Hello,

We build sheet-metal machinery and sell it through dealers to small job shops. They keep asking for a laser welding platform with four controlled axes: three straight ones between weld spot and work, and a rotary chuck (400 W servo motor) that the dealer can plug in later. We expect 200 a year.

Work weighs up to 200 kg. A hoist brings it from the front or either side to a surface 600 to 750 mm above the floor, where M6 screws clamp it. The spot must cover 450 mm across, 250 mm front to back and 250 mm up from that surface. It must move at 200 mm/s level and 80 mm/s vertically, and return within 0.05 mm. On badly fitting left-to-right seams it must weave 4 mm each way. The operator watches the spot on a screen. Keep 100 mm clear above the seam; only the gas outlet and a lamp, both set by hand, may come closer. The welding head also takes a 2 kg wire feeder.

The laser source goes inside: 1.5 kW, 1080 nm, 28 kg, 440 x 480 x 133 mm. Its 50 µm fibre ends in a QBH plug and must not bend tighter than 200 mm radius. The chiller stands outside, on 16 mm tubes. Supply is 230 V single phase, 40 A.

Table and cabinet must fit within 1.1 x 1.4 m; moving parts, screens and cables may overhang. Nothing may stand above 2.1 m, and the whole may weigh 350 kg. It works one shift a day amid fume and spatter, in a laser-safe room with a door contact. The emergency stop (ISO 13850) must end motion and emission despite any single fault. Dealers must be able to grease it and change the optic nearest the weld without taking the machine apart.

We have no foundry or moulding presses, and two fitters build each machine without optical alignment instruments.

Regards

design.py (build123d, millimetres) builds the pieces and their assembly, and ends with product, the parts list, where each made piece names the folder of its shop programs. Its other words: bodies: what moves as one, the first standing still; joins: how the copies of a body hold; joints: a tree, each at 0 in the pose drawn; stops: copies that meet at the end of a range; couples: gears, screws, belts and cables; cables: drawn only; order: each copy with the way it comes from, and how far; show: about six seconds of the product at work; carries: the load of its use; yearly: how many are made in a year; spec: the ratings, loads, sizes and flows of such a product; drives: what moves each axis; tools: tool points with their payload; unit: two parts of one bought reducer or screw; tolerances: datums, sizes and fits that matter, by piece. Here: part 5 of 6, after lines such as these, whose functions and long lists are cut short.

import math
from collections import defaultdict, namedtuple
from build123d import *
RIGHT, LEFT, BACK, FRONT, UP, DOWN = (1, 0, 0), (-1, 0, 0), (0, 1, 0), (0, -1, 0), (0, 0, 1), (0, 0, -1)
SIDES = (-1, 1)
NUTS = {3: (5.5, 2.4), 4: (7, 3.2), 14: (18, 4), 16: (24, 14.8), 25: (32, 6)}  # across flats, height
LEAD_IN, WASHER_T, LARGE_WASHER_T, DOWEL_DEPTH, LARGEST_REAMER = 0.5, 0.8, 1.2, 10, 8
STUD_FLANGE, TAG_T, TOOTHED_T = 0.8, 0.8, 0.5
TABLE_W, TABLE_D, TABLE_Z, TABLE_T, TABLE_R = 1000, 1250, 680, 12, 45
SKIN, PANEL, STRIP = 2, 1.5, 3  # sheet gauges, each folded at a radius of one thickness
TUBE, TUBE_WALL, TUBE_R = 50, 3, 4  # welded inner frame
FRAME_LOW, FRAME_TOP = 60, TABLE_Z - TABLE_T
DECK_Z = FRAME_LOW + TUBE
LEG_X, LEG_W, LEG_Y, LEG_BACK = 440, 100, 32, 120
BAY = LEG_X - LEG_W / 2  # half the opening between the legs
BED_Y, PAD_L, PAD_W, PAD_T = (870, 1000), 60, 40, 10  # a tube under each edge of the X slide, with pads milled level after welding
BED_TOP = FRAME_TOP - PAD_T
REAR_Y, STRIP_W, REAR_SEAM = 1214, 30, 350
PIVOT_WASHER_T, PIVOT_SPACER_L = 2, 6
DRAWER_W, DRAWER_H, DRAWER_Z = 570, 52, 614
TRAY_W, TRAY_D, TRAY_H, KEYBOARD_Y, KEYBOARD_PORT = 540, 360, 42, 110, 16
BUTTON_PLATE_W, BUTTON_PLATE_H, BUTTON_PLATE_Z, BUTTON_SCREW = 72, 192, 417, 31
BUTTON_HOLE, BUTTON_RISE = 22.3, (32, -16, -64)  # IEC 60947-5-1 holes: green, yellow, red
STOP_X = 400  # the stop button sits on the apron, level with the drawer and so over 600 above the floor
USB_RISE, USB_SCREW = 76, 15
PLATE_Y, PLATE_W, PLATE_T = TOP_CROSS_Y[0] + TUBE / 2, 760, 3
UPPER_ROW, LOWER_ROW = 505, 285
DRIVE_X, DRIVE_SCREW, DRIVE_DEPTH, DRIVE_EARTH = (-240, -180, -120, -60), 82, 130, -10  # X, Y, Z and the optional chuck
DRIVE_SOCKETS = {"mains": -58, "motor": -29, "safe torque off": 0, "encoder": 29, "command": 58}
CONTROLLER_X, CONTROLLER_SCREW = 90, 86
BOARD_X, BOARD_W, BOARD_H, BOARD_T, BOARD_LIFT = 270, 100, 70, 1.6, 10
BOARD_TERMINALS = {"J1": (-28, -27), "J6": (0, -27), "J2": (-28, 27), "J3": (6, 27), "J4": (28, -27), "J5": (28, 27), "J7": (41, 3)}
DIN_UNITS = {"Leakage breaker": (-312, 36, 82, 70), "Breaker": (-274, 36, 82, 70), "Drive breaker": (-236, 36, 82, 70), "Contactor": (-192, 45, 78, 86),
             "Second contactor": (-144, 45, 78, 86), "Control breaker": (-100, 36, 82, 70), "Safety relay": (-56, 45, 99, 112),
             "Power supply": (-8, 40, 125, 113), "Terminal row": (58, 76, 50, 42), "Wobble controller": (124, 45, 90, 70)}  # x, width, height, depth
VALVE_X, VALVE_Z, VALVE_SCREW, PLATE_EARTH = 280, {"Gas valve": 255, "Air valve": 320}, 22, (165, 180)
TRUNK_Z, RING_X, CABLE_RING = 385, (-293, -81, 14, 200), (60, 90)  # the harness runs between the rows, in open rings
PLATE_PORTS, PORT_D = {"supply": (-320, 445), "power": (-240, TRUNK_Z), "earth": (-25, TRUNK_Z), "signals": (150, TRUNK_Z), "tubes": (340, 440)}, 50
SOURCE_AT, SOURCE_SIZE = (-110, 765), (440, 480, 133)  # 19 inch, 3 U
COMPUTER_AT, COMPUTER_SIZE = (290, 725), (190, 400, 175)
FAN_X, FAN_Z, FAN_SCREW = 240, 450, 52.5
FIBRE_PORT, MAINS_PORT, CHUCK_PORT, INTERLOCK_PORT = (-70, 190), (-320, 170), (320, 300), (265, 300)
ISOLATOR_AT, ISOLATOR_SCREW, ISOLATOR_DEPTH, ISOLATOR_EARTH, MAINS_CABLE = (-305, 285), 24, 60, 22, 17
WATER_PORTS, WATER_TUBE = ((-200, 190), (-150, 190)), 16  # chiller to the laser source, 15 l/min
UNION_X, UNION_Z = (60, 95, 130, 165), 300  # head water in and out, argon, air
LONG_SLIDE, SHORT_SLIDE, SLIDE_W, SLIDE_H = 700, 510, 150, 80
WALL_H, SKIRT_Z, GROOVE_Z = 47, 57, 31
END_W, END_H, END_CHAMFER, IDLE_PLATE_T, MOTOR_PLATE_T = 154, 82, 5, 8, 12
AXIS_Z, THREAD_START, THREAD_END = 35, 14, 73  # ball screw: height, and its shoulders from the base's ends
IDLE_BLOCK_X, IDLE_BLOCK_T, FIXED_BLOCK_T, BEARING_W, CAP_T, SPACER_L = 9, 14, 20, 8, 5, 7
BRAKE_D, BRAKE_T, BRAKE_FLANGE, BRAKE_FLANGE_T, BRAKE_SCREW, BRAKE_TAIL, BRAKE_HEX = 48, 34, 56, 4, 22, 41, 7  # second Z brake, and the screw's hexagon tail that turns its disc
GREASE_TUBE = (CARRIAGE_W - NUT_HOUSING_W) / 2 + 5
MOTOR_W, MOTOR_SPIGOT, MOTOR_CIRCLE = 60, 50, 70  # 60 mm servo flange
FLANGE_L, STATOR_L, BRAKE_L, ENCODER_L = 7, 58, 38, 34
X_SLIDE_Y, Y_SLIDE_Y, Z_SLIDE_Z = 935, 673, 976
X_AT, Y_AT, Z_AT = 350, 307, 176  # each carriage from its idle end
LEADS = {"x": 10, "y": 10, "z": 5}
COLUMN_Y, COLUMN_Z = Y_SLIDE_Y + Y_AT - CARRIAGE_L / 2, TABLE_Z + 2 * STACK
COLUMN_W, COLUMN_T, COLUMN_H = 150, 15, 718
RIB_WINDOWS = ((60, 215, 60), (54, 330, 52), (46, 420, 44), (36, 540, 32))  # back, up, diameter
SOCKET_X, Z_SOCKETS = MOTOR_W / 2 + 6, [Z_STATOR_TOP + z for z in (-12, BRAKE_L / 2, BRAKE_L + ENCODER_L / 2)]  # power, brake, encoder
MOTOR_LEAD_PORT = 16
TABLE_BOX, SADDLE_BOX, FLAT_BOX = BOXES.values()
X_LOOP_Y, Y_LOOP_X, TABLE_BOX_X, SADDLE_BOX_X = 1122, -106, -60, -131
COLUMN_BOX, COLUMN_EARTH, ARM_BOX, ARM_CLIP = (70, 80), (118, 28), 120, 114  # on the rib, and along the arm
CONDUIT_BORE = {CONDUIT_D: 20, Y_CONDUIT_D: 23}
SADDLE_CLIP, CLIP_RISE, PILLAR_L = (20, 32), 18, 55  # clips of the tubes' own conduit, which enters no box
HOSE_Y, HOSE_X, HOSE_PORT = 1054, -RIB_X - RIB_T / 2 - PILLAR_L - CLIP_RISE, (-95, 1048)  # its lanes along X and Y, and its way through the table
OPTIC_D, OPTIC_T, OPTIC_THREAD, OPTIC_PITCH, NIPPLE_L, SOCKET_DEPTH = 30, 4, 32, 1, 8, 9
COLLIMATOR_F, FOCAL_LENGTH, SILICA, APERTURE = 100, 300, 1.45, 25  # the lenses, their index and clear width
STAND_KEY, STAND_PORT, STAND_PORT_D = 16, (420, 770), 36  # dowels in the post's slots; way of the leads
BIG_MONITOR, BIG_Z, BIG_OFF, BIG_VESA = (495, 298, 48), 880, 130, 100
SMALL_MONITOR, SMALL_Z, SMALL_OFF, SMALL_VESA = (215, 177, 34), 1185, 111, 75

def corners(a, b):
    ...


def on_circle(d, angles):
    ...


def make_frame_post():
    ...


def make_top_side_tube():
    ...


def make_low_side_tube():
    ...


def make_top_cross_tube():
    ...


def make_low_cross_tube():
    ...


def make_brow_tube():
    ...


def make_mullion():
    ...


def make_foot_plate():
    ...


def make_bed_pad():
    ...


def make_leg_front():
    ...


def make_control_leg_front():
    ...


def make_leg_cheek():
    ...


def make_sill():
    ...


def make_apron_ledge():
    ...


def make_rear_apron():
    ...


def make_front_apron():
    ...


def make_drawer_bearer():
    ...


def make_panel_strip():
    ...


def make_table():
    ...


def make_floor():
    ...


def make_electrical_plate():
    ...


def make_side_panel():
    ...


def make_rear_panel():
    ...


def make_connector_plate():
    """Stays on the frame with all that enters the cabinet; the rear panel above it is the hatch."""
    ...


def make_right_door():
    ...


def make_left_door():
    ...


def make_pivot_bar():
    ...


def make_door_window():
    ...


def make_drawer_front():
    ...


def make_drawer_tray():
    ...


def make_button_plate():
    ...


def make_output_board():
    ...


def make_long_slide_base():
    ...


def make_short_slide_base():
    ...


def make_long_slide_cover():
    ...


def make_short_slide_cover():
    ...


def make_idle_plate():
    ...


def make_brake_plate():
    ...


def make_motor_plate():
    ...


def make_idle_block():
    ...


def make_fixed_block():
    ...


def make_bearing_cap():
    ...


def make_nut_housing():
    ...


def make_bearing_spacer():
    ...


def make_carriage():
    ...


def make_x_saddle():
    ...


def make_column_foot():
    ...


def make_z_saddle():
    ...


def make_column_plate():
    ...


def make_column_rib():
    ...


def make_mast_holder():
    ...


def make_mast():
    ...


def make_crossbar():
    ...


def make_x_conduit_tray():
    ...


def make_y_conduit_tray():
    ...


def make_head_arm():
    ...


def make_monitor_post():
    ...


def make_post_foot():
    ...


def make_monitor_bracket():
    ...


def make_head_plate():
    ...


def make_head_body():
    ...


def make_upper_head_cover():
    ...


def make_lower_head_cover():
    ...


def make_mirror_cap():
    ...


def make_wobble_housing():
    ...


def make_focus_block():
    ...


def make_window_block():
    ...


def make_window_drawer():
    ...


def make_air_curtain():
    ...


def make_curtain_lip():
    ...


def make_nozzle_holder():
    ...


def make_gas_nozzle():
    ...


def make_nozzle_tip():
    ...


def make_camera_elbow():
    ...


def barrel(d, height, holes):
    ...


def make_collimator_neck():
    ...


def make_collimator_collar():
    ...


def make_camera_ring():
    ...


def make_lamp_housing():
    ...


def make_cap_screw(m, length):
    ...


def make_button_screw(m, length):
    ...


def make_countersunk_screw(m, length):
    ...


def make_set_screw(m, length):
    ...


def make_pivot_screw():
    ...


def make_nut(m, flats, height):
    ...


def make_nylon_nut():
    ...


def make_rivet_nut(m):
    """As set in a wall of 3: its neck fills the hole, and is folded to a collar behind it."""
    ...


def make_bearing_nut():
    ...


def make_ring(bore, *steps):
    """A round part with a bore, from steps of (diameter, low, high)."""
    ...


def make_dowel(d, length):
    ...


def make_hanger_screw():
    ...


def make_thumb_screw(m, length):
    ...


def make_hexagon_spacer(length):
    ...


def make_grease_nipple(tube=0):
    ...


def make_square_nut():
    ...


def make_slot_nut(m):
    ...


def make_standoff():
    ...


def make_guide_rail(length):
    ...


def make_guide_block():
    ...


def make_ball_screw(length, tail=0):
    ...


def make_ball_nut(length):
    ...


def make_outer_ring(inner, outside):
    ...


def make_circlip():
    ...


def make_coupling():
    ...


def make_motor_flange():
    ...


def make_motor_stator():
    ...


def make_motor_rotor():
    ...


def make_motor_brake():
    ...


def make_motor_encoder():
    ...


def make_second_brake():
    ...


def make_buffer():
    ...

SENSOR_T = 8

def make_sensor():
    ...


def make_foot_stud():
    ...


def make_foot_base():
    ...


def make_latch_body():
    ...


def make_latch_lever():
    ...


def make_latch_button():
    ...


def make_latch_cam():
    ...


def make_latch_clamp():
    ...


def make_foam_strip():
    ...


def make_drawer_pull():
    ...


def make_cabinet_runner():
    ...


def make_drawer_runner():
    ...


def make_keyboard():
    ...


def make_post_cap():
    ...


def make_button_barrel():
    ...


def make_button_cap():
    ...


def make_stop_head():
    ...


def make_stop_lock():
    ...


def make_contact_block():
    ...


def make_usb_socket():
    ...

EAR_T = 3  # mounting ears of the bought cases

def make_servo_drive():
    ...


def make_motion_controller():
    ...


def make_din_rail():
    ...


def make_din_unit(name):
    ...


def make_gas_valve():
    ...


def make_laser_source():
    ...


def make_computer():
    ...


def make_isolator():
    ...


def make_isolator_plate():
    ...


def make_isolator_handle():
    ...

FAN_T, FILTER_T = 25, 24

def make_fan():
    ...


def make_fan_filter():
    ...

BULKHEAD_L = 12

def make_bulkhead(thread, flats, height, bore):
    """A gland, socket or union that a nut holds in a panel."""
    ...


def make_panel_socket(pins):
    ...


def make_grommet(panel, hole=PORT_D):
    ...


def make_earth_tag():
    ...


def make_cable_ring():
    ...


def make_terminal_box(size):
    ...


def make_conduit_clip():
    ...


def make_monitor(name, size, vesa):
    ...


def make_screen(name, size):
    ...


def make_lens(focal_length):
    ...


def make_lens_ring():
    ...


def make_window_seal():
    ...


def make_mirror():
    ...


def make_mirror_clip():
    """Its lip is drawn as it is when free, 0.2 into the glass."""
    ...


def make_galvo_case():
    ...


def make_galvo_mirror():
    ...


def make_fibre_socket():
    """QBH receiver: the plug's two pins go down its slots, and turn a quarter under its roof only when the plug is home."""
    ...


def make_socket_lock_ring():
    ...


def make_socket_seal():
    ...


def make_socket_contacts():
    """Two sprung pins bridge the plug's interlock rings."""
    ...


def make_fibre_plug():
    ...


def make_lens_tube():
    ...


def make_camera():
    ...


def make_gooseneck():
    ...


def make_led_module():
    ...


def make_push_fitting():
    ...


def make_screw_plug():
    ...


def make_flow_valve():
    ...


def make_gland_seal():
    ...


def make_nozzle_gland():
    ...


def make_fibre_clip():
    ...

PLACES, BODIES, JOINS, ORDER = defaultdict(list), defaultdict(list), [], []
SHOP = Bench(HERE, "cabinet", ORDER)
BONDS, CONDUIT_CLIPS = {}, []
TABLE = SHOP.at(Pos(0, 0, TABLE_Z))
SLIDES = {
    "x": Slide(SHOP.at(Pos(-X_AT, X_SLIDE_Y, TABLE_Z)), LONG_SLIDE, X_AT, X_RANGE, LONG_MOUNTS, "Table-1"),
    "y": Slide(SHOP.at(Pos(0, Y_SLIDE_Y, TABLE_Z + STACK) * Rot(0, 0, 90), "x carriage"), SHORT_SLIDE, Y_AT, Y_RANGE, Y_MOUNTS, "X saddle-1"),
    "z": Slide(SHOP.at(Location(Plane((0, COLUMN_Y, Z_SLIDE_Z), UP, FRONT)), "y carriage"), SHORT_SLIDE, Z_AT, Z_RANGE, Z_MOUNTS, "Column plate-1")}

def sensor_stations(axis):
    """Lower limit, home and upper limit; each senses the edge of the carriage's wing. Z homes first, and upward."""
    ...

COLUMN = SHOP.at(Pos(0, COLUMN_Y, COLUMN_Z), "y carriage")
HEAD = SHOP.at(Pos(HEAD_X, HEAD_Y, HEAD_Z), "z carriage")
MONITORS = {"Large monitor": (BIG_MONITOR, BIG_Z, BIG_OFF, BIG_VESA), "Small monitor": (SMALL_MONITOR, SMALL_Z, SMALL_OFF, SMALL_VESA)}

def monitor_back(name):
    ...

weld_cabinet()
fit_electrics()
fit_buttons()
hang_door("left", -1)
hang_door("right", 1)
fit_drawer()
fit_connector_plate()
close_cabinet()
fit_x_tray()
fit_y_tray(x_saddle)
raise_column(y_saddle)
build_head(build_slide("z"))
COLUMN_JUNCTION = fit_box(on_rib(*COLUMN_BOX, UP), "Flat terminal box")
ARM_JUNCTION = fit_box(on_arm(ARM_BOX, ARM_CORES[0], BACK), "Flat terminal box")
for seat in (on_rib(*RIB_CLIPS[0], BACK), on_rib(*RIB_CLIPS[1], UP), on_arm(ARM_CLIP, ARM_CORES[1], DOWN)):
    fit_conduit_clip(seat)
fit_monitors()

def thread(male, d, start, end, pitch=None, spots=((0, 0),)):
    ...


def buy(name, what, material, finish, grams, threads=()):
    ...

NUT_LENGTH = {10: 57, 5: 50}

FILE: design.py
buy("Push-in fitting", "push-in fitting M5, 6 mm tube, straight, 10 bar", "brass", "nickel", 11, thread(True, 5, 0, -4))
buy("Air fitting", "push-in pneumatic fitting M5, 6 mm tube, plain brass, 10 bar", "brass", "brass", 11, thread(True, 5, 0, -4))
buy("Screw plug", "screw plug M5 with sealing ring", "stainless steel", "stainless steel", 1.4, thread(True, 5, 0, -5))
buy("Flow valve", "push-in elbow needle valve, 8 to 6 mm tube", "pbt", "#30161a plastic", 18)
GLAND = "push-in slide fitting for 8 mm tube, with FKM ring for a 6 mm inner tube"
buy("Nozzle gland", GLAND, "brass", "brass", 7)
buy("Gland seal", GLAND, "FKM rubber", "black rubber", 0.15)

if __name__ == "__main__":

    def copies(name, shape):
        return [place * shape for place in PLACES[name]]

    assembly = Compound(children=[
        *copies("Low side tube", make_low_side_tube()),  # Low side tube
        *copies("Low cross tube", make_low_cross_tube()),  # Low cross tube
        *copies("Foot plate", make_foot_plate()),  # Foot plate
        *copies("Frame post", make_frame_post()),  # Frame post
        *copies("Top side tube", make_top_side_tube()),  # Top side tube
        *copies("Top cross tube", make_top_cross_tube()),  # Top cross tube
        *copies("Bed pad", make_bed_pad()),  # Bed pad
        *copies("Brow tube", make_brow_tube()),  # Brow tube
        *copies("Apron ledge", make_apron_ledge()),  # Apron ledge
        *copies("Leg cheek", make_leg_cheek()),  # Leg cheek
        *copies("Leg front", make_leg_front()),  # Leg front
        *copies("Control leg front", make_control_leg_front()),  # Control leg front
        *copies("Sill", make_sill()),  # Sill
        *copies("Mullion", make_mullion()),  # Mullion
        *copies("Drawer bearer", make_drawer_bearer()),  # Drawer bearer
        *copies("Front apron", make_front_apron()),  # Front apron
        *copies("Panel strip", make_panel_strip()),  # Panel strip
        *copies("Rear apron", make_rear_apron()),  # Rear apron
        *copies("Rivet nut M6", make_rivet_nut(6)),  # Rivet nut M6
        *copies("Rivet nut M5", make_rivet_nut(5)),  # Rivet nut M5
        *copies("Rivet nut M4", make_rivet_nut(4)),  # Rivet nut M4
        *copies("Cable ring", make_cable_ring()),  # Cable ring
        *copies("Button screw M4x14", make_button_screw(4, 14)),  # Button screw M4x14
        *copies("Foam strip", make_foam_strip()),  # Foam strip
        *copies("Weld stud M4", make_ring(0, (5.5, 0, STUD_FLANGE), (4, 0, 10))),  # Weld stud M4
        *copies("Earth tag", make_earth_tag()),  # Earth tag
        *copies("Toothed washer", make_ring(4.3, (8, 0, TOOTHED_T))),  # Toothed washer
        *copies("Nylon nut M4", make_nylon_nut()),  # Nylon nut M4
        *copies("Foot base", make_foot_base()),  # Foot base
        *copies("Foot stud", make_foot_stud()),  # Foot stud
        *copies("Nut M16", make_nut(16, *NUTS[16])),  # Nut M16
        *copies("Floor", make_floor()),  # Floor
        *copies("Clinch nut M5", make_ring(5, (8.7, 0, 2), (6.4, -0.9, 0))),  # Clinch nut M5
        *copies("Button screw M5x14", make_button_screw(5, 14)),  # Button screw M5x14
        *copies("Electrical plate", make_electrical_plate()),  # Electrical plate
        *copies("Button screw M5x16", make_button_screw(5, 16)),  # Button screw M5x16
        *copies("Plate grommet", make_grommet(PLATE_T)),  # Plate grommet
        *copies("Servo drive", make_servo_drive()),  # Servo drive
        *copies("Motion controller", make_motion_controller()),  # Motion controller
        *copies("Gas valve", make_gas_valve()),  # Gas valve
        *copies("Air valve", make_gas_valve()),  # Air valve
        *copies("DIN rail", make_din_rail()),  # DIN rail
        *copies("Button screw M4x12", make_button_screw(4, 12)),  # Button screw M4x12
        *copies("Leakage breaker", make_din_unit("Leakage breaker")),  # Leakage breaker
        *copies("Breaker", make_din_unit("Breaker")),  # Breaker
        *copies("Drive breaker", make_din_unit("Drive breaker")),  # Drive breaker
        *copies("Contactor", make_din_unit("Contactor")),  # Contactor
        *copies("Second contactor", make_din_unit("Second contactor")),  # Second contactor
        *copies("Control breaker", make_din_unit("Control breaker")),  # Control breaker
        *copies("Safety relay", make_din_unit("Safety relay")),  # Safety relay
        *copies("Power supply", make_din_unit("Power supply")),  # Power supply
        *copies("Terminal row", make_din_unit("Terminal row")),  # Terminal row
        *copies("Wobble controller", make_din_unit("Wobble controller")),  # Wobble controller
        *copies("Standoff", make_standoff()),  # Standoff
        *copies("Output board", make_output_board()),  # Output board
        *copies("Button screw M3x6", make_button_screw(3, 6)),  # Button screw M3x6
        *copies("Laser source", make_laser_source()),  # Laser source
        *copies("Computer", make_computer()),  # Computer
        *copies("Button screw M5x10", make_button_screw(5, 10)),  # Button screw M5x10
        *copies("Button plate", make_button_plate()),  # Button plate
        *copies("Start button barrel", make_button_barrel()),  # Start button barrel
        *copies("Start button cap", make_button_cap()),  # Start button cap
        *copies("Button nut", make_ring(22, (28, 0, 5))),  # Button nut
        *copies("Start button contacts", make_contact_block()),  # Start button contacts
        *copies("Reset button barrel", make_button_barrel()),  # Reset button barrel
        *copies("Reset button cap", make_button_cap()),  # Reset button cap
        *copies("Reset button contacts", make_contact_block()),  # Reset button contacts
        *copies("Halt button barrel", make_button_barrel()),  # Halt button barrel
        *copies("Halt button cap", make_button_cap()),  # Halt button cap
        *copies("Halt button contacts", make_contact_block()),  # Halt button contacts
        *copies("Stop button barrel", make_button_barrel()),  # Stop button barrel
        *copies("Stop button head", make_stop_head()),  # Stop button head
        *copies("Stop button lock", make_stop_lock()),  # Stop button lock
        *copies("Stop button contacts", make_contact_block()),  # Stop button contacts
        *copies("USB socket", make_usb_socket()),  # USB socket
        *copies("Left door", make_left_door()),  # Left door
        *copies("Pivot bar", make_pivot_bar()),  # Pivot bar
        *copies("Door window", make_door_window()),  # Door window
        *copies("Large washer", make_ring(4.3, (16, 0, LARGE_WASHER_T))),  # Large washer
        *copies("Latch body", make_latch_body()),  # Latch body
        *copies("Latch button", make_latch_button()),  # Latch button
        *copies("Latch lever", make_latch_lever()),  # Latch lever
        *copies("Latch clamp", make_latch_clamp()),  # Latch clamp
        *copies("Button screw M4x8", make_button_screw(4, 8)),  # Button screw M4x8
        *copies("Pivot bush", make_ring(8.05, (15, 0, 1), (10.06, -4.5, 0))),  # Pivot bush
        *copies("Pivot washer", make_ring(8.2, (14, 0, PIVOT_WASHER_T))),  # Pivot washer
        *copies("Pivot spacer", make_ring(8.2, (12, 0, PIVOT_SPACER_L))),  # Pivot spacer
        *copies("Pivot screw", make_pivot_screw()),  # Pivot screw
        *copies("Latch cam", make_latch_cam()),  # Latch cam
        *copies("Washer M4", make_ring(4.3, (9, 0, WASHER_T))),  # Washer M4
        *copies("Right door", make_right_door()),  # Right door
        *copies("Drawer tray", make_drawer_tray()),  # Drawer tray
        *copies("Drawer front", make_drawer_front()),  # Drawer front
        *copies("Drawer pull", make_drawer_pull()),  # Drawer pull
        *copies("Nut M3", make_nut(3, *NUTS[3])),  # Nut M3
        *copies("Clinch nut M4", make_ring(4, (7.9, 0, 2), (5.4, -0.9, 0))),  # Clinch nut M4
        *copies("Drawer runner", make_drawer_runner()),  # Drawer runner
        *copies("Button screw M4x6", make_button_screw(4, 6)),  # Button screw M4x6
        *copies("Cabinet runner", make_cabinet_runner()),  # Cabinet runner
        *copies("Drawer grommet", make_grommet(PANEL, KEYBOARD_PORT)),  # Drawer grommet
        *copies("Keyboard", make_keyboard()),  # Keyboard
        *copies("Connector plate", make_connector_plate()),  # Connector plate
        *copies("Isolator", make_isolator()),  # Isolator
        *copies("Isolator plate", make_isolator_plate()),  # Isolator plate
        *copies("Isolator handle", make_isolator_handle()),  # Isolator handle
        *copies("Rear panel", make_rear_panel()),  # Rear panel
        *copies("Fan", make_fan()),  # Fan
        *copies("Fan filter", make_fan_filter()),  # Fan filter
        *copies("Cap screw M4x35", make_cap_screw(4, 35)),  # Cap screw M4x35
        *copies("Fibre grommet", make_grommet(PANEL)),  # Fibre grommet
        *copies("Mains gland", make_bulkhead(25, 32, 30, MAINS_CABLE)),  # Mains gland
        *copies("Lock nut M25", make_nut(25, *NUTS[25])),  # Lock nut M25
        *copies("Chuck socket", make_panel_socket(12)),  # Chuck socket

        *copies("Interlock socket", make_panel_socket(6)),  # Interlock socket
        *copies("Water union", make_bulkhead(25, 30, 20, WATER_TUBE + 0.2)),  # Water union
        *copies("Bulkhead union", make_bulkhead(14, 17, 14, 6.2)),  # Bulkhead union
        *copies("Lock nut M14", make_nut(14, *NUTS[14])),  # Lock nut M14
        *copies("Side panel", make_side_panel()),  # Side panel
        *copies("Panel pull", make_drawer_pull()),  # Panel pull
        *copies("Hanger screw", make_hanger_screw()),  # Hanger screw
        *copies("Table", make_table()),  # Table
        *copies("Table grommet", make_grommet(TABLE_T, STAND_PORT_D)),  # Table grommet
        *copies("Large table grommet", make_grommet(TABLE_T)),  # Large table grommet
        *copies("Countersunk screw M6x20", make_countersunk_screw(6, 20)),  # Countersunk screw M6x20
        *copies("Button screw M4x10", make_button_screw(4, 10)),  # Button screw M4x10
        *copies("Countersunk screw M6x25", make_countersunk_screw(6, 25)),  # Countersunk screw M6x25
        *copies("X conduit tray", make_x_conduit_tray()),  # X conduit tray
        *copies("Conduit clip", make_conduit_clip()),  # Conduit clip
        *copies("Large terminal box", make_terminal_box(TABLE_BOX)),  # Large terminal box
        *copies("Flat terminal box", make_terminal_box(FLAT_BOX)),  # Flat terminal box
        *copies("Terminal box", make_terminal_box(SADDLE_BOX)),  # Terminal box
        *copies("Cap screw M4x12", make_cap_screw(4, 12)),  # Cap screw M4x12
        *copies("Dowel 6x16", make_dowel(6, 16)),  # Dowel 6x16
        *copies("Long slide base", make_long_slide_base()),  # Long slide base
        *copies("Cap screw M6x20", make_cap_screw(6, 20)),  # Cap screw M6x20
        *copies("Long guide rail", make_guide_rail(LONG_SLIDE)),  # Long guide rail
        *copies("Cap screw M4x16", make_cap_screw(4, 16)),  # Cap screw M4x16
        *copies("Long guide block", make_guide_block()),  # Long guide block
        *copies("X ball screw", make_ball_screw(LONG_SLIDE)),  # X ball screw
        *copies("X ball nut", make_ball_nut(NUT_LENGTH[LEADS["x"]])),  # X ball nut
        *copies("Nut housing", make_nut_housing()),  # Nut housing
        *copies("Cap screw M5x20", make_cap_screw(5, 20)),  # Cap screw M5x20
        *copies("Fixed block", make_fixed_block()),  # Fixed block
        *copies("Thrust bearing outer ring", make_outer_ring(17.1, 28)),  # Thrust bearing outer ring
        *copies("Thrust bearing inner ring", make_ring(12, (17.1, 0, BEARING_W))),  # Thrust bearing inner ring
        *copies("Bearing cap", make_bearing_cap()),  # Bearing cap
        *copies("Bearing spacer", make_bearing_spacer()),  # Bearing spacer
        *copies("Bearing nut", make_bearing_nut()),  # Bearing nut
        *copies("Coupling", make_coupling()),  # Coupling
        *copies("Idle bearing inner ring", make_ring(10, (15.1, 0, BEARING_W))),  # Idle bearing inner ring
        *copies("Idle bearing outer ring", make_outer_ring(15.1, 26)),  # Idle bearing outer ring
        *copies("Circlip", make_circlip()),  # Circlip
        *copies("Idle block", make_idle_block()),  # Idle block
        *copies("Cap screw M5x45", make_cap_screw(5, 45)),  # Cap screw M5x45
        *copies("Cap screw M5x14", make_cap_screw(5, 14)),  # Cap screw M5x14
        *copies("Carriage", make_carriage()),  # Carriage
        *copies("Cap screw M5x16", make_cap_screw(5, 16)),  # Cap screw M5x16
        *copies("Buffer", make_buffer()),  # Buffer
        *copies("Hexagon spacer 10", make_hexagon_spacer(10)),  # Hexagon spacer 10
        *copies("Hexagon spacer 20", make_hexagon_spacer(20)),  # Hexagon spacer 20
        *copies("Hexagon spacer 30", make_hexagon_spacer(30)),  # Hexagon spacer 30
        *copies("Hexagon spacer 55", make_hexagon_spacer(55)),  # Hexagon spacer 55
        *copies("Grease nipple", make_grease_nipple()),  # Grease nipple
        *copies("Nut grease nipple", make_grease_nipple(GREASE_TUBE)),  # Nut grease nipple
        *copies("Square nut M3", make_square_nut()),  # Square nut M3
        *copies("Proximity sensor", make_sensor()),  # Proximity sensor
        *copies("Cap screw M3x12", make_cap_screw(3, 12)),  # Cap screw M3x12
        *copies("Motor plate", make_motor_plate()),  # Motor plate
        *copies("Button screw M4x20", make_button_screw(4, 20)),  # Button screw M4x20
        *copies("Motor rotor", make_motor_rotor()),  # Motor rotor
        *copies("Motor stator", make_motor_stator()),  # Motor stator
        *copies("Motor encoder", make_motor_encoder()),  # Motor encoder
        *copies("Motor flange", make_motor_flange()),  # Motor flange
        *copies("Long slide cover", make_long_slide_cover()),  # Long slide cover
        *copies("Idle plate", make_idle_plate()),  # Idle plate
        *copies("Brake plate", make_brake_plate()),  # Brake plate
        *copies("Button screw M4x16", make_button_screw(4, 16)),  # Button screw M4x16
        *copies("Dowel 6x20", make_dowel(6, 20)),  # Dowel 6x20
        *copies("X saddle", make_x_saddle()),  # X saddle
        *copies("Short slide base", make_short_slide_base()),  # Short slide base
        *copies("Short guide rail", make_guide_rail(SHORT_SLIDE)),  # Short guide rail
        *copies("Short guide block", make_guide_block()),  # Short guide block
        *copies("Y ball screw", make_ball_screw(SHORT_SLIDE)),  # Y ball screw
        *copies("Y ball nut", make_ball_nut(NUT_LENGTH[LEADS["y"]])),  # Y ball nut
        *copies("Short slide cover", make_short_slide_cover()),  # Short slide cover
        *copies("Y conduit tray", make_y_conduit_tray()),  # Y conduit tray
        *copies("Column plate", make_column_plate()),  # Column plate
        *copies("Column grommet", make_grommet(COLUMN_T, MOTOR_LEAD_PORT)),  # Column grommet
        *copies("Column rib", make_column_rib()),  # Column rib
        *copies("Column foot", make_column_foot()),  # Column foot
        *copies("Z ball screw", make_ball_screw(SHORT_SLIDE, BRAKE_TAIL)),  # Z ball screw
        *copies("Second brake", make_second_brake()),  # Second brake
        *copies("Z ball nut", make_ball_nut(NUT_LENGTH[LEADS["z"]])),  # Z ball nut
        *copies("Brake motor rotor", make_motor_rotor()),  # Brake motor rotor
        *copies("Brake motor stator", make_motor_stator()),  # Brake motor stator
        *copies("Brake motor brake", make_motor_brake()),  # Brake motor brake
        *copies("Brake motor encoder", make_motor_encoder()),  # Brake motor encoder
        *copies("Brake motor flange", make_motor_flange()),  # Brake motor flange
        *copies("Head body", make_head_body()),  # Head body
        *copies("Mirror cap", make_mirror_cap()),  # Mirror cap
        *copies("Fold mirror", make_mirror()),  # Fold mirror
        *copies("Mirror clip", make_mirror_clip()),  # Mirror clip
        *copies("Dowel 3x10", make_dowel(3, 10)),  # Dowel 3x10
        *copies("Cap screw M3x14", make_cap_screw(3, 14)),  # Cap screw M3x14
        *copies("Beam splitter", make_mirror()),  # Beam splitter
        *copies("Upper head cover", make_upper_head_cover()),  # Upper head cover
        *copies("Cap screw M3x8", make_cap_screw(3, 8)),  # Cap screw M3x8
        *copies("Lower head cover", make_lower_head_cover()),  # Lower head cover
        *copies("Camera elbow", make_camera_elbow()),  # Camera elbow
        *copies("Cap screw M4x50", make_cap_screw(4, 50)),  # Cap screw M4x50
        *copies("Camera mirror", make_mirror()),  # Camera mirror
        *copies("Wobble housing", make_wobble_housing()),  # Wobble housing
        *copies("Galvo case", make_galvo_case()),  # Galvo case
        *copies("Galvo mirror", make_galvo_mirror()),  # Galvo mirror
        *copies("Set screw M4x12", make_set_screw(4, 12)),  # Set screw M4x12
        *copies("Cap screw M4x30", make_cap_screw(4, 30)),  # Cap screw M4x30
        *copies("Collimator neck", make_collimator_neck()),  # Collimator neck
        *copies("Collimating lens", make_lens(COLLIMATOR_F)),  # Collimating lens
        *copies("Lens ring", make_lens_ring()),  # Lens ring
        *copies("Collimator collar", make_collimator_collar()),  # Collimator collar
        *copies("Fibre socket", make_fibre_socket()),  # Fibre socket
        *copies("Socket lock ring", make_socket_lock_ring()),  # Socket lock ring
        *copies("Socket seal", make_socket_seal()),  # Socket seal
        *copies("Socket contacts", make_socket_contacts()),  # Socket contacts
        *copies("Fibre plug", make_fibre_plug()),  # Fibre plug
        *copies("Focus block", make_focus_block()),  # Focus block
        *copies("Focusing lens", make_lens(FOCAL_LENGTH)),  # Focusing lens
        *copies("Screw plug", make_screw_plug()),  # Screw plug
        *copies("Push-in fitting", make_push_fitting()),  # Push-in fitting
        *copies("Cap screw M4x40", make_cap_screw(4, 40)),  # Cap screw M4x40
        *copies("Window block", make_window_block()),  # Window block
        *copies("Window drawer", make_window_drawer()),  # Window drawer
        *copies("Protective window", make_ring(0, (OPTIC_D, 0, OPTIC_T))),  # Protective window
        *copies("Window seal", make_window_seal()),  # Window seal
        *copies("Drawer thumb screw", make_thumb_screw(3, 20)),  # Drawer thumb screw
        *copies("Air curtain", make_air_curtain()),  # Air curtain
        *copies("Cap screw M4x25", make_cap_screw(4, 25)),  # Cap screw M4x25
        *copies("Curtain lip", make_curtain_lip()),  # Curtain lip
        *copies("Air fitting", make_push_fitting()),  # Air fitting
        *copies("Nozzle holder", make_nozzle_holder()),  # Nozzle holder
        *copies("Gas nozzle", make_gas_nozzle()),  # Gas nozzle
        *copies("Flow valve", make_flow_valve()),  # Flow valve
        *copies("Nozzle thumb screw", make_thumb_screw(4, 10)),  # Nozzle thumb screw
        *copies("Nozzle gland", make_nozzle_gland()),  # Nozzle gland
        *copies("Gland seal", make_gland_seal()),  # Gland seal
        *copies("Nozzle tip", make_nozzle_tip()),  # Nozzle tip
        *copies("Camera ring", make_camera_ring()),  # Camera ring
        *copies("Camera lens", make_lens_tube()),  # Camera lens
        *copies("Camera", make_camera()),  # Camera
        *copies("Set screw M3x12", make_set_screw(3, 12)),  # Set screw M3x12
        *copies("Head arm", make_head_arm()),  # Head arm
        *copies("Slot nut M4", make_slot_nut(4)),  # Slot nut M4
        *copies("Dowel 4x12", make_dowel(4, 12)),  # Dowel 4x12
        *copies("Head plate", make_head_plate()),  # Head plate
        *copies("Cap screw M8x20", make_cap_screw(8, 20)),  # Cap screw M8x20
        *copies("Z saddle", make_z_saddle()),  # Z saddle
        *copies("Cap screw M4x20", make_cap_screw(4, 20)),  # Cap screw M4x20
        *copies("Gooseneck", make_gooseneck()),  # Gooseneck
        *copies("Lamp housing", make_lamp_housing()),  # Lamp housing
        *copies("LED module", make_led_module()),  # LED module
        *copies("Mast holder", make_mast_holder()),  # Mast holder
        *copies("Cap screw M5x40", make_cap_screw(5, 40)),  # Cap screw M5x40
        *copies("Mast", make_mast()),  # Mast
        *copies("Crossbar", make_crossbar()),  # Crossbar
        *copies("Fibre clip", make_fibre_clip()),  # Fibre clip
        *copies("Post foot", make_post_foot()),  # Post foot
        *copies("Dowel 8x20", make_dowel(8, 20)),  # Dowel 8x20
        *copies("Monitor post", make_monitor_post()),  # Monitor post
        *copies("Countersunk screw M8x30", make_countersunk_screw(8, 30)),  # Countersunk screw M8x30
        *copies("Slot nut M6", make_slot_nut(6)),  # Slot nut M6
        *copies("Monitor bracket", make_monitor_bracket()),  # Monitor bracket
        *copies("Cap screw M6x16", make_cap_screw(6, 16)),  # Cap screw M6x16
        *copies("Large monitor", make_monitor("Large monitor", BIG_MONITOR, BIG_VESA)),  # Large monitor
        *copies("Large monitor screen", make_screen("Large monitor", BIG_MONITOR)),  # Large monitor screen
        *copies("Small monitor", make_monitor("Small monitor", SMALL_MONITOR, SMALL_VESA)),  # Small monitor
        *copies("Small monitor screen", make_screen("Small monitor", SMALL_MONITOR)),  # Small monitor screen
        *copies("Post cap", make_post_cap()),  # Post cap
    ])


# ---- Cables and tubes
# A cable of several cores is one line, and its way through a box is left undrawn
#
# Supply rails
#   230 V, 40 A, 34 A drawn: mains cable 3 x 10 mm2, rear gland, lockable isolator, 30 mA leakage breaker, C40 breaker, terminal row; links 10 mm2
#   230 V, standing, 2 A: by 6 mm2 to a C6 breaker, and on to the 24 V supply and, by three-core cords from the terminal row, the computer and the large monitor
#   230 V, switched, 32 A: two 50 A contactors in series; by 6 mm2 to the laser source (22 A) and to a C10 breaker for the four servo drives (2.5 A each)
#   24 V, limited to 5 A, 3.5 A drawn: safety relay, contactor coils, both controllers, output board, small monitor, sensors, camera, galvo
#   earth: 10 mm2 from the isolator's earth terminal to the terminal row's earth bar; from there 6 mm2 to the laser source, 2.5 mm2 to each drive and the 24 V supply,
#     and to a stud or screw of its own on electrical plate, frame, table, column, head, each door and each panel; motors by their fourth core
#   every mains terminal is finger-safe
# Loads
#   X, Y and Z motor, 2.8 A, 8.5 A peak: drives 1 to 3, screened 4 x 1 mm2; each encoder by a screened cable beside it
#   optional chuck: drive 4, motor and encoder cable to the rear socket
#   two Z brakes, 0.3 A each: two outputs of board J3, each fed through its own contact of the safety relay, by one four-core cable; gas and air valve, 0.42 A together: J4; lamp, 0.13 A: J5
#   nine limit and home sensors: controller inputs, by the 18-core cable
#   galvo: its own screened cable from the wobble controller, which the motion controller gates
#   stop button, 2 NC: both channels of the safety relay, which drops both contactors, the safe torque off inputs of all drives, the laser interlock
#     and both brakes, and tells the controller; it resets only if the NC contacts of both contactors have closed
#   room door and chiller flow contacts: rear interlock socket, in series with the stop button
#   fibre: the receiver's contacts close the source's own loop, which runs inside the fibre's sheath, only when the plug is home
#   reset button: safety relay; start and halt button: controller inputs; two fans, 0.33 A: output board J7, on a fuse of their own
#   camera: video by the conduits to the small monitor
# Moving runs, and how far they fill their conduits
#   water out and back, argon and air, 4 x 6: unbroken from the cabinet to the head in a conduit of their own, 36%; no tube enters a box
#   X: motors, brake, earth, 24 V and lamp, 39%; encoders, 18-core, galvo and video, 41%. Y: all that goes on to the column, 44%. Z: 21%
#   only the sensor, brake and 24 V cores and the earth bond are jointed in the boxes; the other cables pass through whole

CABLES = []
BEND = 5  # radius of a laid cable's bends, in diameters
POWER, SIGNAL, LOW_VOLTS, SERVO, EARTH = "black rubber", "grey plastic", "blue plastic", "orange plastic", "#9db82a plastic"
PAIR = ((-0.75, "red plastic"), (0.75, "black plastic"))  # the two leads of a fan or lamp
POLES = ((-9, "brown plastic"), (9, "#4a8fe0 plastic"))  # live and neutral of a mains link
HOSE, FIBRE = "#e4e4e2 plastic", "#e8d24a plastic"
MOVING_LEADS = {"motor": (7, SERVO), "encoder": (6, SIGNAL), "brake": (4, LOW_VOLTS), "18-core": (7, SIGNAL), "24 V": (4, LOW_VOLTS), "lamp": (3, LOW_VOLTS),
                "earth": (4, EARTH), "galvo": (5, SIGNAL), "video": (4, POWER)}


def through(bench, *stops):
    return [[bench.body, bench.point(*spot), bench.way(Vector(way).normalized())] for spot, way in stops]


def laid(bench, d, *spots):
    """Straight runs from spot to spot, with round bends."""
    spots = [Vector(spot) for spot in spots]
    runs = [b - a for a, b in zip(spots, spots[1:])]
    room = [run.length - 1 if k in (0, len(runs) - 1) else run.length / 2 - 0.5 for k, run in enumerate(runs)]
    stops = [(spots[0], runs[0])]
    for k, (spot, before, after) in enumerate(zip(spots[1:], runs, runs[1:])):
        setback = min(BEND * d * math.tan(math.radians(before.get_angle(after)) / 2), *room[k:k + 2])
        stops += [(spot - before.normalized() * setback, before), (spot + after.normalized() * setback, after)]
    return through(bench, *stops, (spots[-1], runs[-1]))


def draped(bench, first_way, spots, last_way):
    """A free curve through the spots."""
    spots = [Vector(spot) for spot in spots]
    ways = [(b - a).normalized() + (c - b).normalized() for a, b, c in zip(spots, spots[1:], spots[2:])]
    return through(bench, *zip(spots, [first_way, *ways, last_way]))


def cable(d, finish, *stretches):
    CABLES.append({"d": d, "finish": finish, "through": [stop for stretch in stretches for stop in stretch]})


def wire(bench, d, finish, *spots):
    cable(d, finish, laid(bench, d, *spots))


def backwards(stretch):
    return [[body, spot, [-v for v in way]] for body, spot, way in reversed(stretch)]


def beside(path, a, b):
    """A line inside a conduit: a across the plane of its loop, and b in it."""
    stops = []
    for body, spot, way in path:
        across = Vector(BACK if abs(way[0]) > 0.5 else RIGHT)
        stops.append([body, [round(v, 3) for v in Vector(spot) + across * a + across.cross(Vector(way)) * b], way])
    return stops


def conduit(d, leads, *stretches):
    """A conduit, and its leads side by side round its bore."""
    cable(d, POWER, *stretches)
    path, angle = CABLES[-1]["through"], 0
    for size, finish in (MOVING_LEADS[lead] for lead in leads):
        circle = CONDUIT_BORE[d] - size - 1
        half = math.degrees(math.asin(size / circle)) + 2
        cable(size, finish, beside(path, *on_circle(circle, [angle + half])[0]))
        angle += 2 * half


def lanes(middle, *rings):
    """The places in a port, one for each cable, on rings of (diameter, count)."""
    return iter([(middle[0] + a, middle[1] + b) for d, count in rings for a, b in on_circle(d, [15 + k * 360 / count for k in range(count)])])


POWER_LANES, SIGNAL_LANES = lanes(PLATE_PORTS["power"], (0, 1), (27, 8)), lanes(PLATE_PORTS["signals"], (0, 1), (16, 6), (32, 14))
TABLE_LANES, STAND_LANES = lanes((TABLE_BOX_X, X_LOOP_Y), (14, 4), (28, 9)), lanes(STAND_PORT, (14, 4))
EARTH_LANES, TUBE_LANES = lanes(PLATE_PORTS["earth"], (0, 1), (20, 7)), lanes(PLATE_PORTS["tubes"], (22, 4))
TRUNK_LANES = iter([(PLATE_Y - out, TRUNK_Z + rise) for rise in range(-21, 22, 6) for out in range(77, 12, -8)])  # places in the cable rings
TUBE_BUNDLE = corners(3.2, 3.2)  # the four tubes in their conduit


def on_plate(x, z, out):
    return x, PLATE_Y - out, z


def din(name, end, off=0):
    """A terminal at the top (1) or the bottom (-1) of a unit on the rail."""
    x, _, h, depth = DIN_UNITS[name]
    return on_plate(x + off, LOWER_ROW + end * (h / 2 - 8), depth if name == "Terminal row" else depth - 16)


def drive_socket(k, socket):
    return on_plate(DRIVE_X[k] + 4, UPPER_ROW + DRIVE_SOCKETS[socket], DRIVE_DEPTH + 10)


def controller(end, off):
    return on_plate(CONTROLLER_X + off, UPPER_ROW + end * 42, 40)


def board(terminal):
    x, y = BOARD_TERMINALS[terminal]
    return on_plate(BOARD_X + x, UPPER_ROW + y, BOARD_LIFT + BOARD_T)


def case_back(at, size, off, up):
    return at[0] + off, at[1] + size[1] / 2, DECK_Z + SKIN + up


def case_top(at, size, off):
    return at[0] + off, at[1] + size[1] / 2 - 30, DECK_Z + SKIN + size[2]


def branch(d, terminal, y, z):
    """From a terminal forward, over its unit, and into the trunk at y and z."""
    x, face, level = terminal
    front = face - 14 - 3 * d - abs(level - z) / 10
    if front >= y:
        return [terminal, (x, y, level), (x, y, z)]
    front = min(front, y - 7 * d)
    return [terminal, (x, front, level), (x, front, z), (x, y, z)]


def hop(d, start, end):
    """Straight from one terminal to another that is too near for the trunk."""
    front = min(start[1], end[1]) - 24 - 3 * d
    return [start, (start[0], front, start[2]), (end[0], front, end[2]), end]


def harness(d, start, end):
    if abs(start[0] - end[0]) < 9 * d:
        return hop(d, start, end)
    lane = next(TRUNK_LANES)
    return branch(d, start, *lane) + branch(d, end, *lane)[::-1]


def to_port(d, start, port, behind):
    """From a terminal along the trunk, and through a port of the electrical plate."""
    x, z = next(port)
    if abs(start[0] - x) < 7 * d:
        return hop(d, start, (x, behind, z))
    y, _ = next(TRUNK_LANES)
    return [*branch(d, start, y, z), (x, y, z), (x, behind, z)]


def to_rear(d, start, port, x, y):
    *spots, (lane_x, _, z) = to_port(d, start, port, y)
    return [*spots, (lane_x, y if abs(x - lane_x) > 2 * BEND * d else y - 200, z), (x, y, z)]


def wire_earth():
    def barrel(name, run=0):
        return BONDS[name].point(18 + run, 0, 2.5)

    def terminal(off):
        x, y, z = din("Terminal row", -1, off)
        return [(x, y - 110, z), (x, y, z)]

    wire(SHOP, 4, EARTH, barrel("plate"), barrel("plate", 30), *terminal(34))
    wire(SHOP, 4, EARTH, barrel("frame"), barrel("frame", 14), (-120, 300, 170), *terminal(22))
    for side, s in (("left", -1), ("right", 1)):
        cable(4, EARTH, through(BONDS[f"{side} door"], ((18, 0, 2.5), RIGHT), ((36, 0, 22), UP)),
              laid(SHOP, 4, (s * 300, 160, 170), (s * 300, 340, 170), *terminal(22 + 6 * s)))
    for k, name in enumerate(("right panel", "rear panel", "left panel", "table")):
        tail = [barrel(name, 30)] * (name == "table") + [barrel(name)]
        wire(SHOP, 4, EARTH, *to_rear(4, din("Terminal row", 1, 12 + 4 * k), EARTH_LANES, *tail[0][:2]), *tail)
    x, y, z = barrel("connector plate", 40)
    wire(SHOP, 4, EARTH, *to_port(4, din("Terminal row", 1, 28), EARTH_LANES, y - 200), (x, y - 80, z), (x, y, z), barrel("connector plate"))
    source = case_top(SOURCE_AT, SOURCE_SIZE, -100)
    wire(SHOP, 5, EARTH, *to_rear(5, din("Terminal row", 0, 35), EARTH_LANES, *source[:2]), source)
    for k, end in enumerate([*[on_plate(x + DRIVE_EARTH, UPPER_ROW + DRIVE_SOCKETS["mains"], DRIVE_DEPTH) for x in DRIVE_X], din("Power supply", -1, 10)]):
        wire(SHOP, 4, EARTH, *harness(4, din("Terminal row", 0, 10 + 5 * k), end))
    box = COLUMN_JUNCTION.point(0, FLAT_BOX[1] / 2, 20)
    cable(4, EARTH, through(BONDS["column"], ((18, 0, 2.5), RIGHT)), through(SHOP.at(body=COLUMN.body), (box, FRONT)))
    box = ARM_JUNCTION.point(-FLAT_BOX[0] / 2, 24, 36)
    cable(4, EARTH, through(BONDS["head"], ((18, 0, 2.5), RIGHT), ((36, 0, 22), UP)), through(SHOP.at(body=HEAD.body), (box, BACK)))


def wire_mains():
    (x, z), (switch_x, switch_z), (port_x, port_z), face = MAINS_PORT, ISOLATOR_AT, PLATE_PORTS["supply"], REAR_Y - ISOLATOR_DEPTH
    wire(SHOP, MAINS_CABLE, POWER, (x, face, switch_z), (x, face - 70, switch_z), (x, face - 70, z), (x, REAR_Y + 120, z),
         (x, REAR_Y + 120, MAINS_CABLE / 2), (x, REAR_Y + 260, MAINS_CABLE / 2))
    x, (end_x, end_y, end_z) = 2 * switch_x - x, din("Leakage breaker", 1, -4)
    wire(SHOP, MAINS_CABLE, POWER, (x, face, switch_z), (x, face - 120, switch_z), (port_x, PLATE_Y + 200, port_z), (port_x, end_y - 80, port_z),
         (end_x, end_y - 80, end_z), (end_x, end_y, end_z))
    wire(SHOP, 6, EARTH, *to_port(6, din("Terminal row", 1, 36), EARTH_LANES, face - 200), *[(switch_x, y, switch_z + ISOLATOR_EARTH) for y in (face - 60, face)])
    for d, start, end in ((6, ("Leakage breaker", -1, 0), ("Breaker", -1, 0)), (6, ("Breaker", 1, 0), ("Terminal row", 1, -25)),
                          (6, ("Terminal row", 1, -19), ("Contactor", 1, 0)), (6, ("Contactor", -1, 0), ("Second contactor", -1, 0)),
                          (5, ("Second contactor", 1, -9), ("Drive breaker", -1, 0)), (5, ("Terminal row", 1, -13), ("Control breaker", 1, 0))):
        for pole, finish in POLES:  # single cores of 10 and 6 mm2
            wire(SHOP, d, finish, *harness(d, *[din(unit, side, off + pole) for unit, side, off in (start, end)]))
    (x, y, z), (lane_x, lane_z), inlet = din("Second contactor", 1, 12), next(POWER_LANES), case_top(SOURCE_AT, SOURCE_SIZE, -130)
    wire(SHOP, 13, POWER, (x, y, z), (x, y - 90, z), (lane_x, y - 90, lane_z), (lane_x, inlet[1], lane_z), inlet)


def wire_cabinet():
    jumpers = [(4, POWER, din("Control breaker", -1, 4), din("Power supply", -1)), (3, LOW_VOLTS, din("Power supply", 1, -15), din("Safety relay", 1, -1)),
               (4, LOW_VOLTS, din("Safety relay", -1, 7), din("Contactor", -1, 18)), (4, LOW_VOLTS, din("Safety relay", -1, 14), din("Second contactor", -1, 18)),  # coil and feedback
               (3, LOW_VOLTS, din("Safety relay", 1, 18), controller(-1, -50)),
               (4, LOW_VOLTS, din("Power supply", 1, -10), controller(-1, -62)), (4, LOW_VOLTS, din("Power supply", 1, -5), board("J1")),
               (3, LOW_VOLTS, din("Safety relay", 1, 7), board("J6")), (4, SIGNAL, controller(1, 60), board("J2")),
               (3, LOW_VOLTS, din("Power supply", 1, 7), din("Wobble controller", 1, -14)), (3, SIGNAL, controller(-1, -8), din("Wobble controller", 1, 14)),
               *[(4, LOW_VOLTS, board("J4"), on_plate(VALVE_X, z, 60)) for z in VALVE_Z.values()]]
    for k in range(len(DRIVE_X)):
        jumpers += [(5, POWER, din("Drive breaker", 1, 6 * k - 9), drive_socket(k, "mains")), (5, SIGNAL, controller(1, (-10, -24, -46, -60)[k]), drive_socket(k, "command")),
                    (3, LOW_VOLTS, din("Safety relay", 1, 3 * k - 20), drive_socket(k, "safe torque off"))]
    for d, finish, start, end in jumpers:
        wire(SHOP, d, finish, *harness(d, start, end))

    uplinks = [(d, finish, drive_socket(k, socket), port) for k in range(3) for d, finish, socket, port in ((7, SERVO, "motor", POWER_LANES), (6, SIGNAL, "encoder", SIGNAL_LANES))]
    uplinks += [(7, SIGNAL, controller(-1, -18), SIGNAL_LANES), (4, LOW_VOLTS, din("Power supply", 1), SIGNAL_LANES),
                (4, LOW_VOLTS, board("J3"), SIGNAL_LANES), (3, LOW_VOLTS, board("J5"), SIGNAL_LANES),
                (5, SIGNAL, din("Wobble controller", 1), SIGNAL_LANES), (4, EARTH, din("Terminal row", 1, 8), EARTH_LANES)]
    for d, finish, start, port in uplinks:
        x, y = next(TABLE_LANES)
        z = BED_TOP - TUBE - CABLE_RING[1] + 28 + X_LOOP_Y - y  # in the ring under the cross tube
        wire(SHOP, d, finish, *to_port(d, start, port, PLATE_Y + 70), (x, BED_Y[0] - 80, z), (x, y, z), (x, y, TABLE_Z + EAR_T))
    for s, d, finish, socket, port in ((-1, 7, SERVO, "motor", POWER_LANES), (1, 6, SIGNAL, "encoder", SIGNAL_LANES)):
        x, z = CHUCK_PORT[0] + 4 * s, CHUCK_PORT[1]
        wire(SHOP, d, finish, *to_rear(d, drive_socket(3, socket), port, x, 880), (x, 1130, z), (x, REAR_Y + PANEL - BULKHEAD_L, z))
    x, z = INTERLOCK_PORT
    wire(SHOP, 4, LOW_VOLTS, *to_rear(4, din("Safety relay", 1, 3), SIGNAL_LANES, x, 880), (x, 1130, z), (x, REAR_Y + PANEL - BULKHEAD_L, z))

    for d, finish, start, port, end in ((6, SIGNAL, controller(-1, 18), SIGNAL_LANES, case_top(SOURCE_AT, SOURCE_SIZE, 150)),
                                        (3, LOW_VOLTS, din("Safety relay", 1, -7), SIGNAL_LANES, case_top(SOURCE_AT, SOURCE_SIZE, 180))):
        wire(SHOP, d, finish, *to_rear(d, start, port, *end[:2]), end)
    ports = [case_back(COMPUTER_AT, COMPUTER_SIZE, off, 60) for off in (-70, -40, -20, 0, 60)]
    for d, finish, start, port, (x, y, z) in ((6, POWER, din("Terminal row", -1, -1), POWER_LANES, ports[0]), (5, SIGNAL, controller(1, 18), SIGNAL_LANES, ports[1])):
        wire(SHOP, d, finish, *to_rear(d, start, port, x, y + 80), (x, y + 80, z), (x, y, z))
    for s in SIDES:
        x, y, z = s * FAN_X + 45, REAR_Y - FAN_T / 2, FAN_Z - 60
        spots = [*to_rear(3, board("J7"), SIGNAL_LANES, x, y), (x, y, z)]
        for apart, finish in PAIR:
            wire(SHOP.at(Pos(apart, 0, apart + 1)), 1.5, finish, *spots)

    def to_computer(spots, port):
        (lane_x, lane_z), (x, y, z) = next(SIGNAL_LANES), port
        return laid(SHOP, 4, *spots, (lane_x, spots[-1][1], lane_z), (lane_x, y + 95, lane_z), (x, y + 95, lane_z), (x, y + 95, z), port)

    usb_z, gap_x = BUTTON_PLATE_Z + USB_RISE, BAY + 24
    cable(4, POWER, to_computer([(LEG_X, LEG_Y + 32, usb_z), (LEG_X, 80, usb_z), (gap_x, 105, usb_z), (gap_x, 200, usb_z)], ports[2]))
    keys_z = DRAWER_Z + 2
    cable(4, POWER, through(SHOP.at(body="drawer"), ((0, KEYBOARD_Y + 65, keys_z - 14), BACK), ((0, TRAY_D - 20, keys_z), BACK), ((0, TRAY_D + 8, keys_z), BACK)),
          through(SHOP, ((150, 240, 560), FRONT)), to_computer([(150, 230, 560), (150, 140, 560)], ports[3]))
    for rise, end in zip(BUTTON_RISE, (controller(-1, 48), din("Safety relay", -1), controller(-1, 60))):
        z, lane = BUTTON_PLATE_Z + rise, next(TRUNK_LANES)
        wire(SHOP, 4, SIGNAL, (LEG_X - 5, LEG_Y + 45, z), (LEG_X - 5, 88, z), (gap_x, 112, z), (gap_x, 200, z), (gap_x, *lane), *branch(4, end, *lane)[::-1])
    lane, end = next(TRUNK_LANES), din("Safety relay", -1, -7)  # stop button
    wire(SHOP, 4, SIGNAL, *[(STOP_X - 5, y, DRAWER_Z) for y in (47, 200)], (STOP_X - 5, *lane), *branch(4, end, *lane)[::-1])

    def to_monitor(d, name, off, spots, loop):
        (_, h, depth), back = MONITORS[name][0], monitor_back(name)
        x, y, _ = spots[-1]
        tail = [back.point(off, drop, depth - 25) for drop in (-h / 2 - 4, -0.35 * h)]
        cable(d, POWER, laid(SHOP, d, *spots, (x, y, FRAME_TOP)), draped(SHOP, UP, [(x, y, TABLE_Z + 8), *loop, *tail], UP))

    def hanging(k):
        return [(462, 768 + k, 730 + k), (515 + k, 725, 700), (552, 620 + k, 662 - k), (636, 555, 672 - k)]

    to_monitor(6, "Large monitor", 76, to_rear(6, din("Terminal row", -1, 6), POWER_LANES, *next(STAND_LANES)), hanging(0))
    (x, y, z), lane = ports[4], next(STAND_LANES)
    to_monitor(5, "Large monitor", 86, [ports[4], (x, y + 60, z), (x, y + 60, 480), (*lane, 480)], hanging(7))
    to_monitor(4, "Small monitor", -60, to_rear(4, din("Power supply", 1, 15), SIGNAL_LANES, *next(STAND_LANES)), [(470, 745, 860), (535, 665, 1020)])
    x, y = next(TABLE_LANES)
    to_monitor(4, "Small monitor", -54, [(x, y, TABLE_Z + EAR_T), (x, y, 560), (*next(STAND_LANES), 560)], [(476, 745, 860), (541, 665, 1020)])
    wire(SHOP, 4, POWER, *harness(4, din("Control breaker", -1, -4), din("Terminal row", 1, 2)))  # feeds the cords of computer and large monitor


def lay_tubes():
    """Gives the ways of water, water back, argon and air as far as the mouth of their conduit."""
    for x, z in WATER_PORTS:
        wire(SHOP, WATER_TUBE, HOSE, (x, REAR_Y + 10, z), (x, SOURCE_AT[1] + SOURCE_SIZE[1] / 2, z))
    feeds = [[(x, REAR_Y + 10, UNION_Z)] for x in UNION_X[:2]]
    for k, (union, level) in enumerate(zip(UNION_X[2:], VALVE_Z.values())):
        for s in SIDES:
            (x, y, z), (lane_x, lane_z), out = on_plate(VALVE_X + 35 * s, level, 13), next(TUBE_LANES), 125 - 15 * k
            spots = [(x, y, z), (x + 30 * s, y, z), (x + 30 * s, y - out, z), (lane_x, y - out, lane_z)]
            if s > 0:
                wire(SHOP, 6, HOSE, *spots, (lane_x, 950, lane_z), (union, 1150, UNION_Z), (union, REAR_Y + 10, UNION_Z))
            else:
                feeds.append(spots)
    for spots, (a, b) in zip(feeds, TUBE_BUNDLE):
        (x, _, z), (mouth, y, level), riser = spots[-1], CONDUIT_CLIPS[0].point(-SADDLE_CLIP[0] / 2 - 3, -a, b), HOSE_PORT[0] + b + 4
        yield laid(SHOP, 6, *spots, (x, y, z), (riser, y, z), (riser, y, level), (mouth, y, level))


def wire_slides():
    """The leads of each motor and sensor go to the box that rides on the same body."""
    stator = MOTOR_PLATE_T + FLANGE_L + STATOR_L
    wall, under = SLIDE_W / 2 + SENSOR_T / 2, GROOVE_Z - 7
    boxes = {"x": (X_AT + TABLE_BOX_X + TABLE_BOX[1] / 2, X_LOOP_Y - X_SLIDE_Y - TABLE_BOX[0] / 2),
             "y": (X_LOOP_Y - Y_SLIDE_Y + SADDLE_BOX[0] / 2, -SADDLE_BOX_X - SADDLE_BOX[1] / 2)}  # the faces toward the motor and toward the slide
    for axis, (end, side) in boxes.items():
        slide = SLIDES[axis]
        for d, x, lane in ((7, slide.length + stator - 12, side + 30), (6, slide.length + stator + ENCODER_L / 2, side + 45)):
            wire(slide.bench, d, POWER, (x, MOTOR_W / 2 + 12, AXIS_Z), (x, lane, AXIS_Z), (end, lane, AXIS_Z))
        for k, x in enumerate(sensor_stations(axis)):
            gland, z = end - (36 if axis == "x" else 60) + 12 * k, 4 + 4 * (k % 2)
            wire(slide.bench, 3, POWER, (x, wall, under), (x, wall, z), (gland, wall, z), (gland, side, z))
    box_front, box_top = COLUMN_T + COLUMN_BOX[0] - FLAT_BOX[1] / 2, COLUMN_BOX[1] + FLAT_BOX[0] / 2
    for k, x in enumerate(sensor_stations("z")):
        z, y = Z_SLIDE_Z - COLUMN_Z + x, 20 + 5 * k
        tail = [(-wall, y, box_top + 70), (-wall, box_front + 8 * k, box_top + 30), (-wall, box_front + 8 * k, box_top)]
        wire(COLUMN, 3, POWER, (-wall, -under, z), (-wall, y, z), *(tail if k else [(8 - wall, 38, box_top - 6), (8 - wall, box_front, box_top - 6)]))
    for k, (d, z) in enumerate(zip((7, 4, 6), Z_SOCKETS)):
        y, window = box_front + 8 + 8 * k, RIB_WINDOWS[0][1]
        wire(COLUMN, d, POWER, (SOCKET_X, 10 - AXIS_Z, z), (SOCKET_X, y, z), (SOCKET_X, y, window), (-98, y, window), (-98, y, box_top))
    level = Z_SLIDE_Z - COLUMN_Z - IDLE_PLATE_T - BRAKE_T + 4  # second brake
    wire(COLUMN, 4, POWER, (-BRAKE_D / 2, -AXIS_Z, level), (-88, -AXIS_Z, level), (-88, box_front, level))
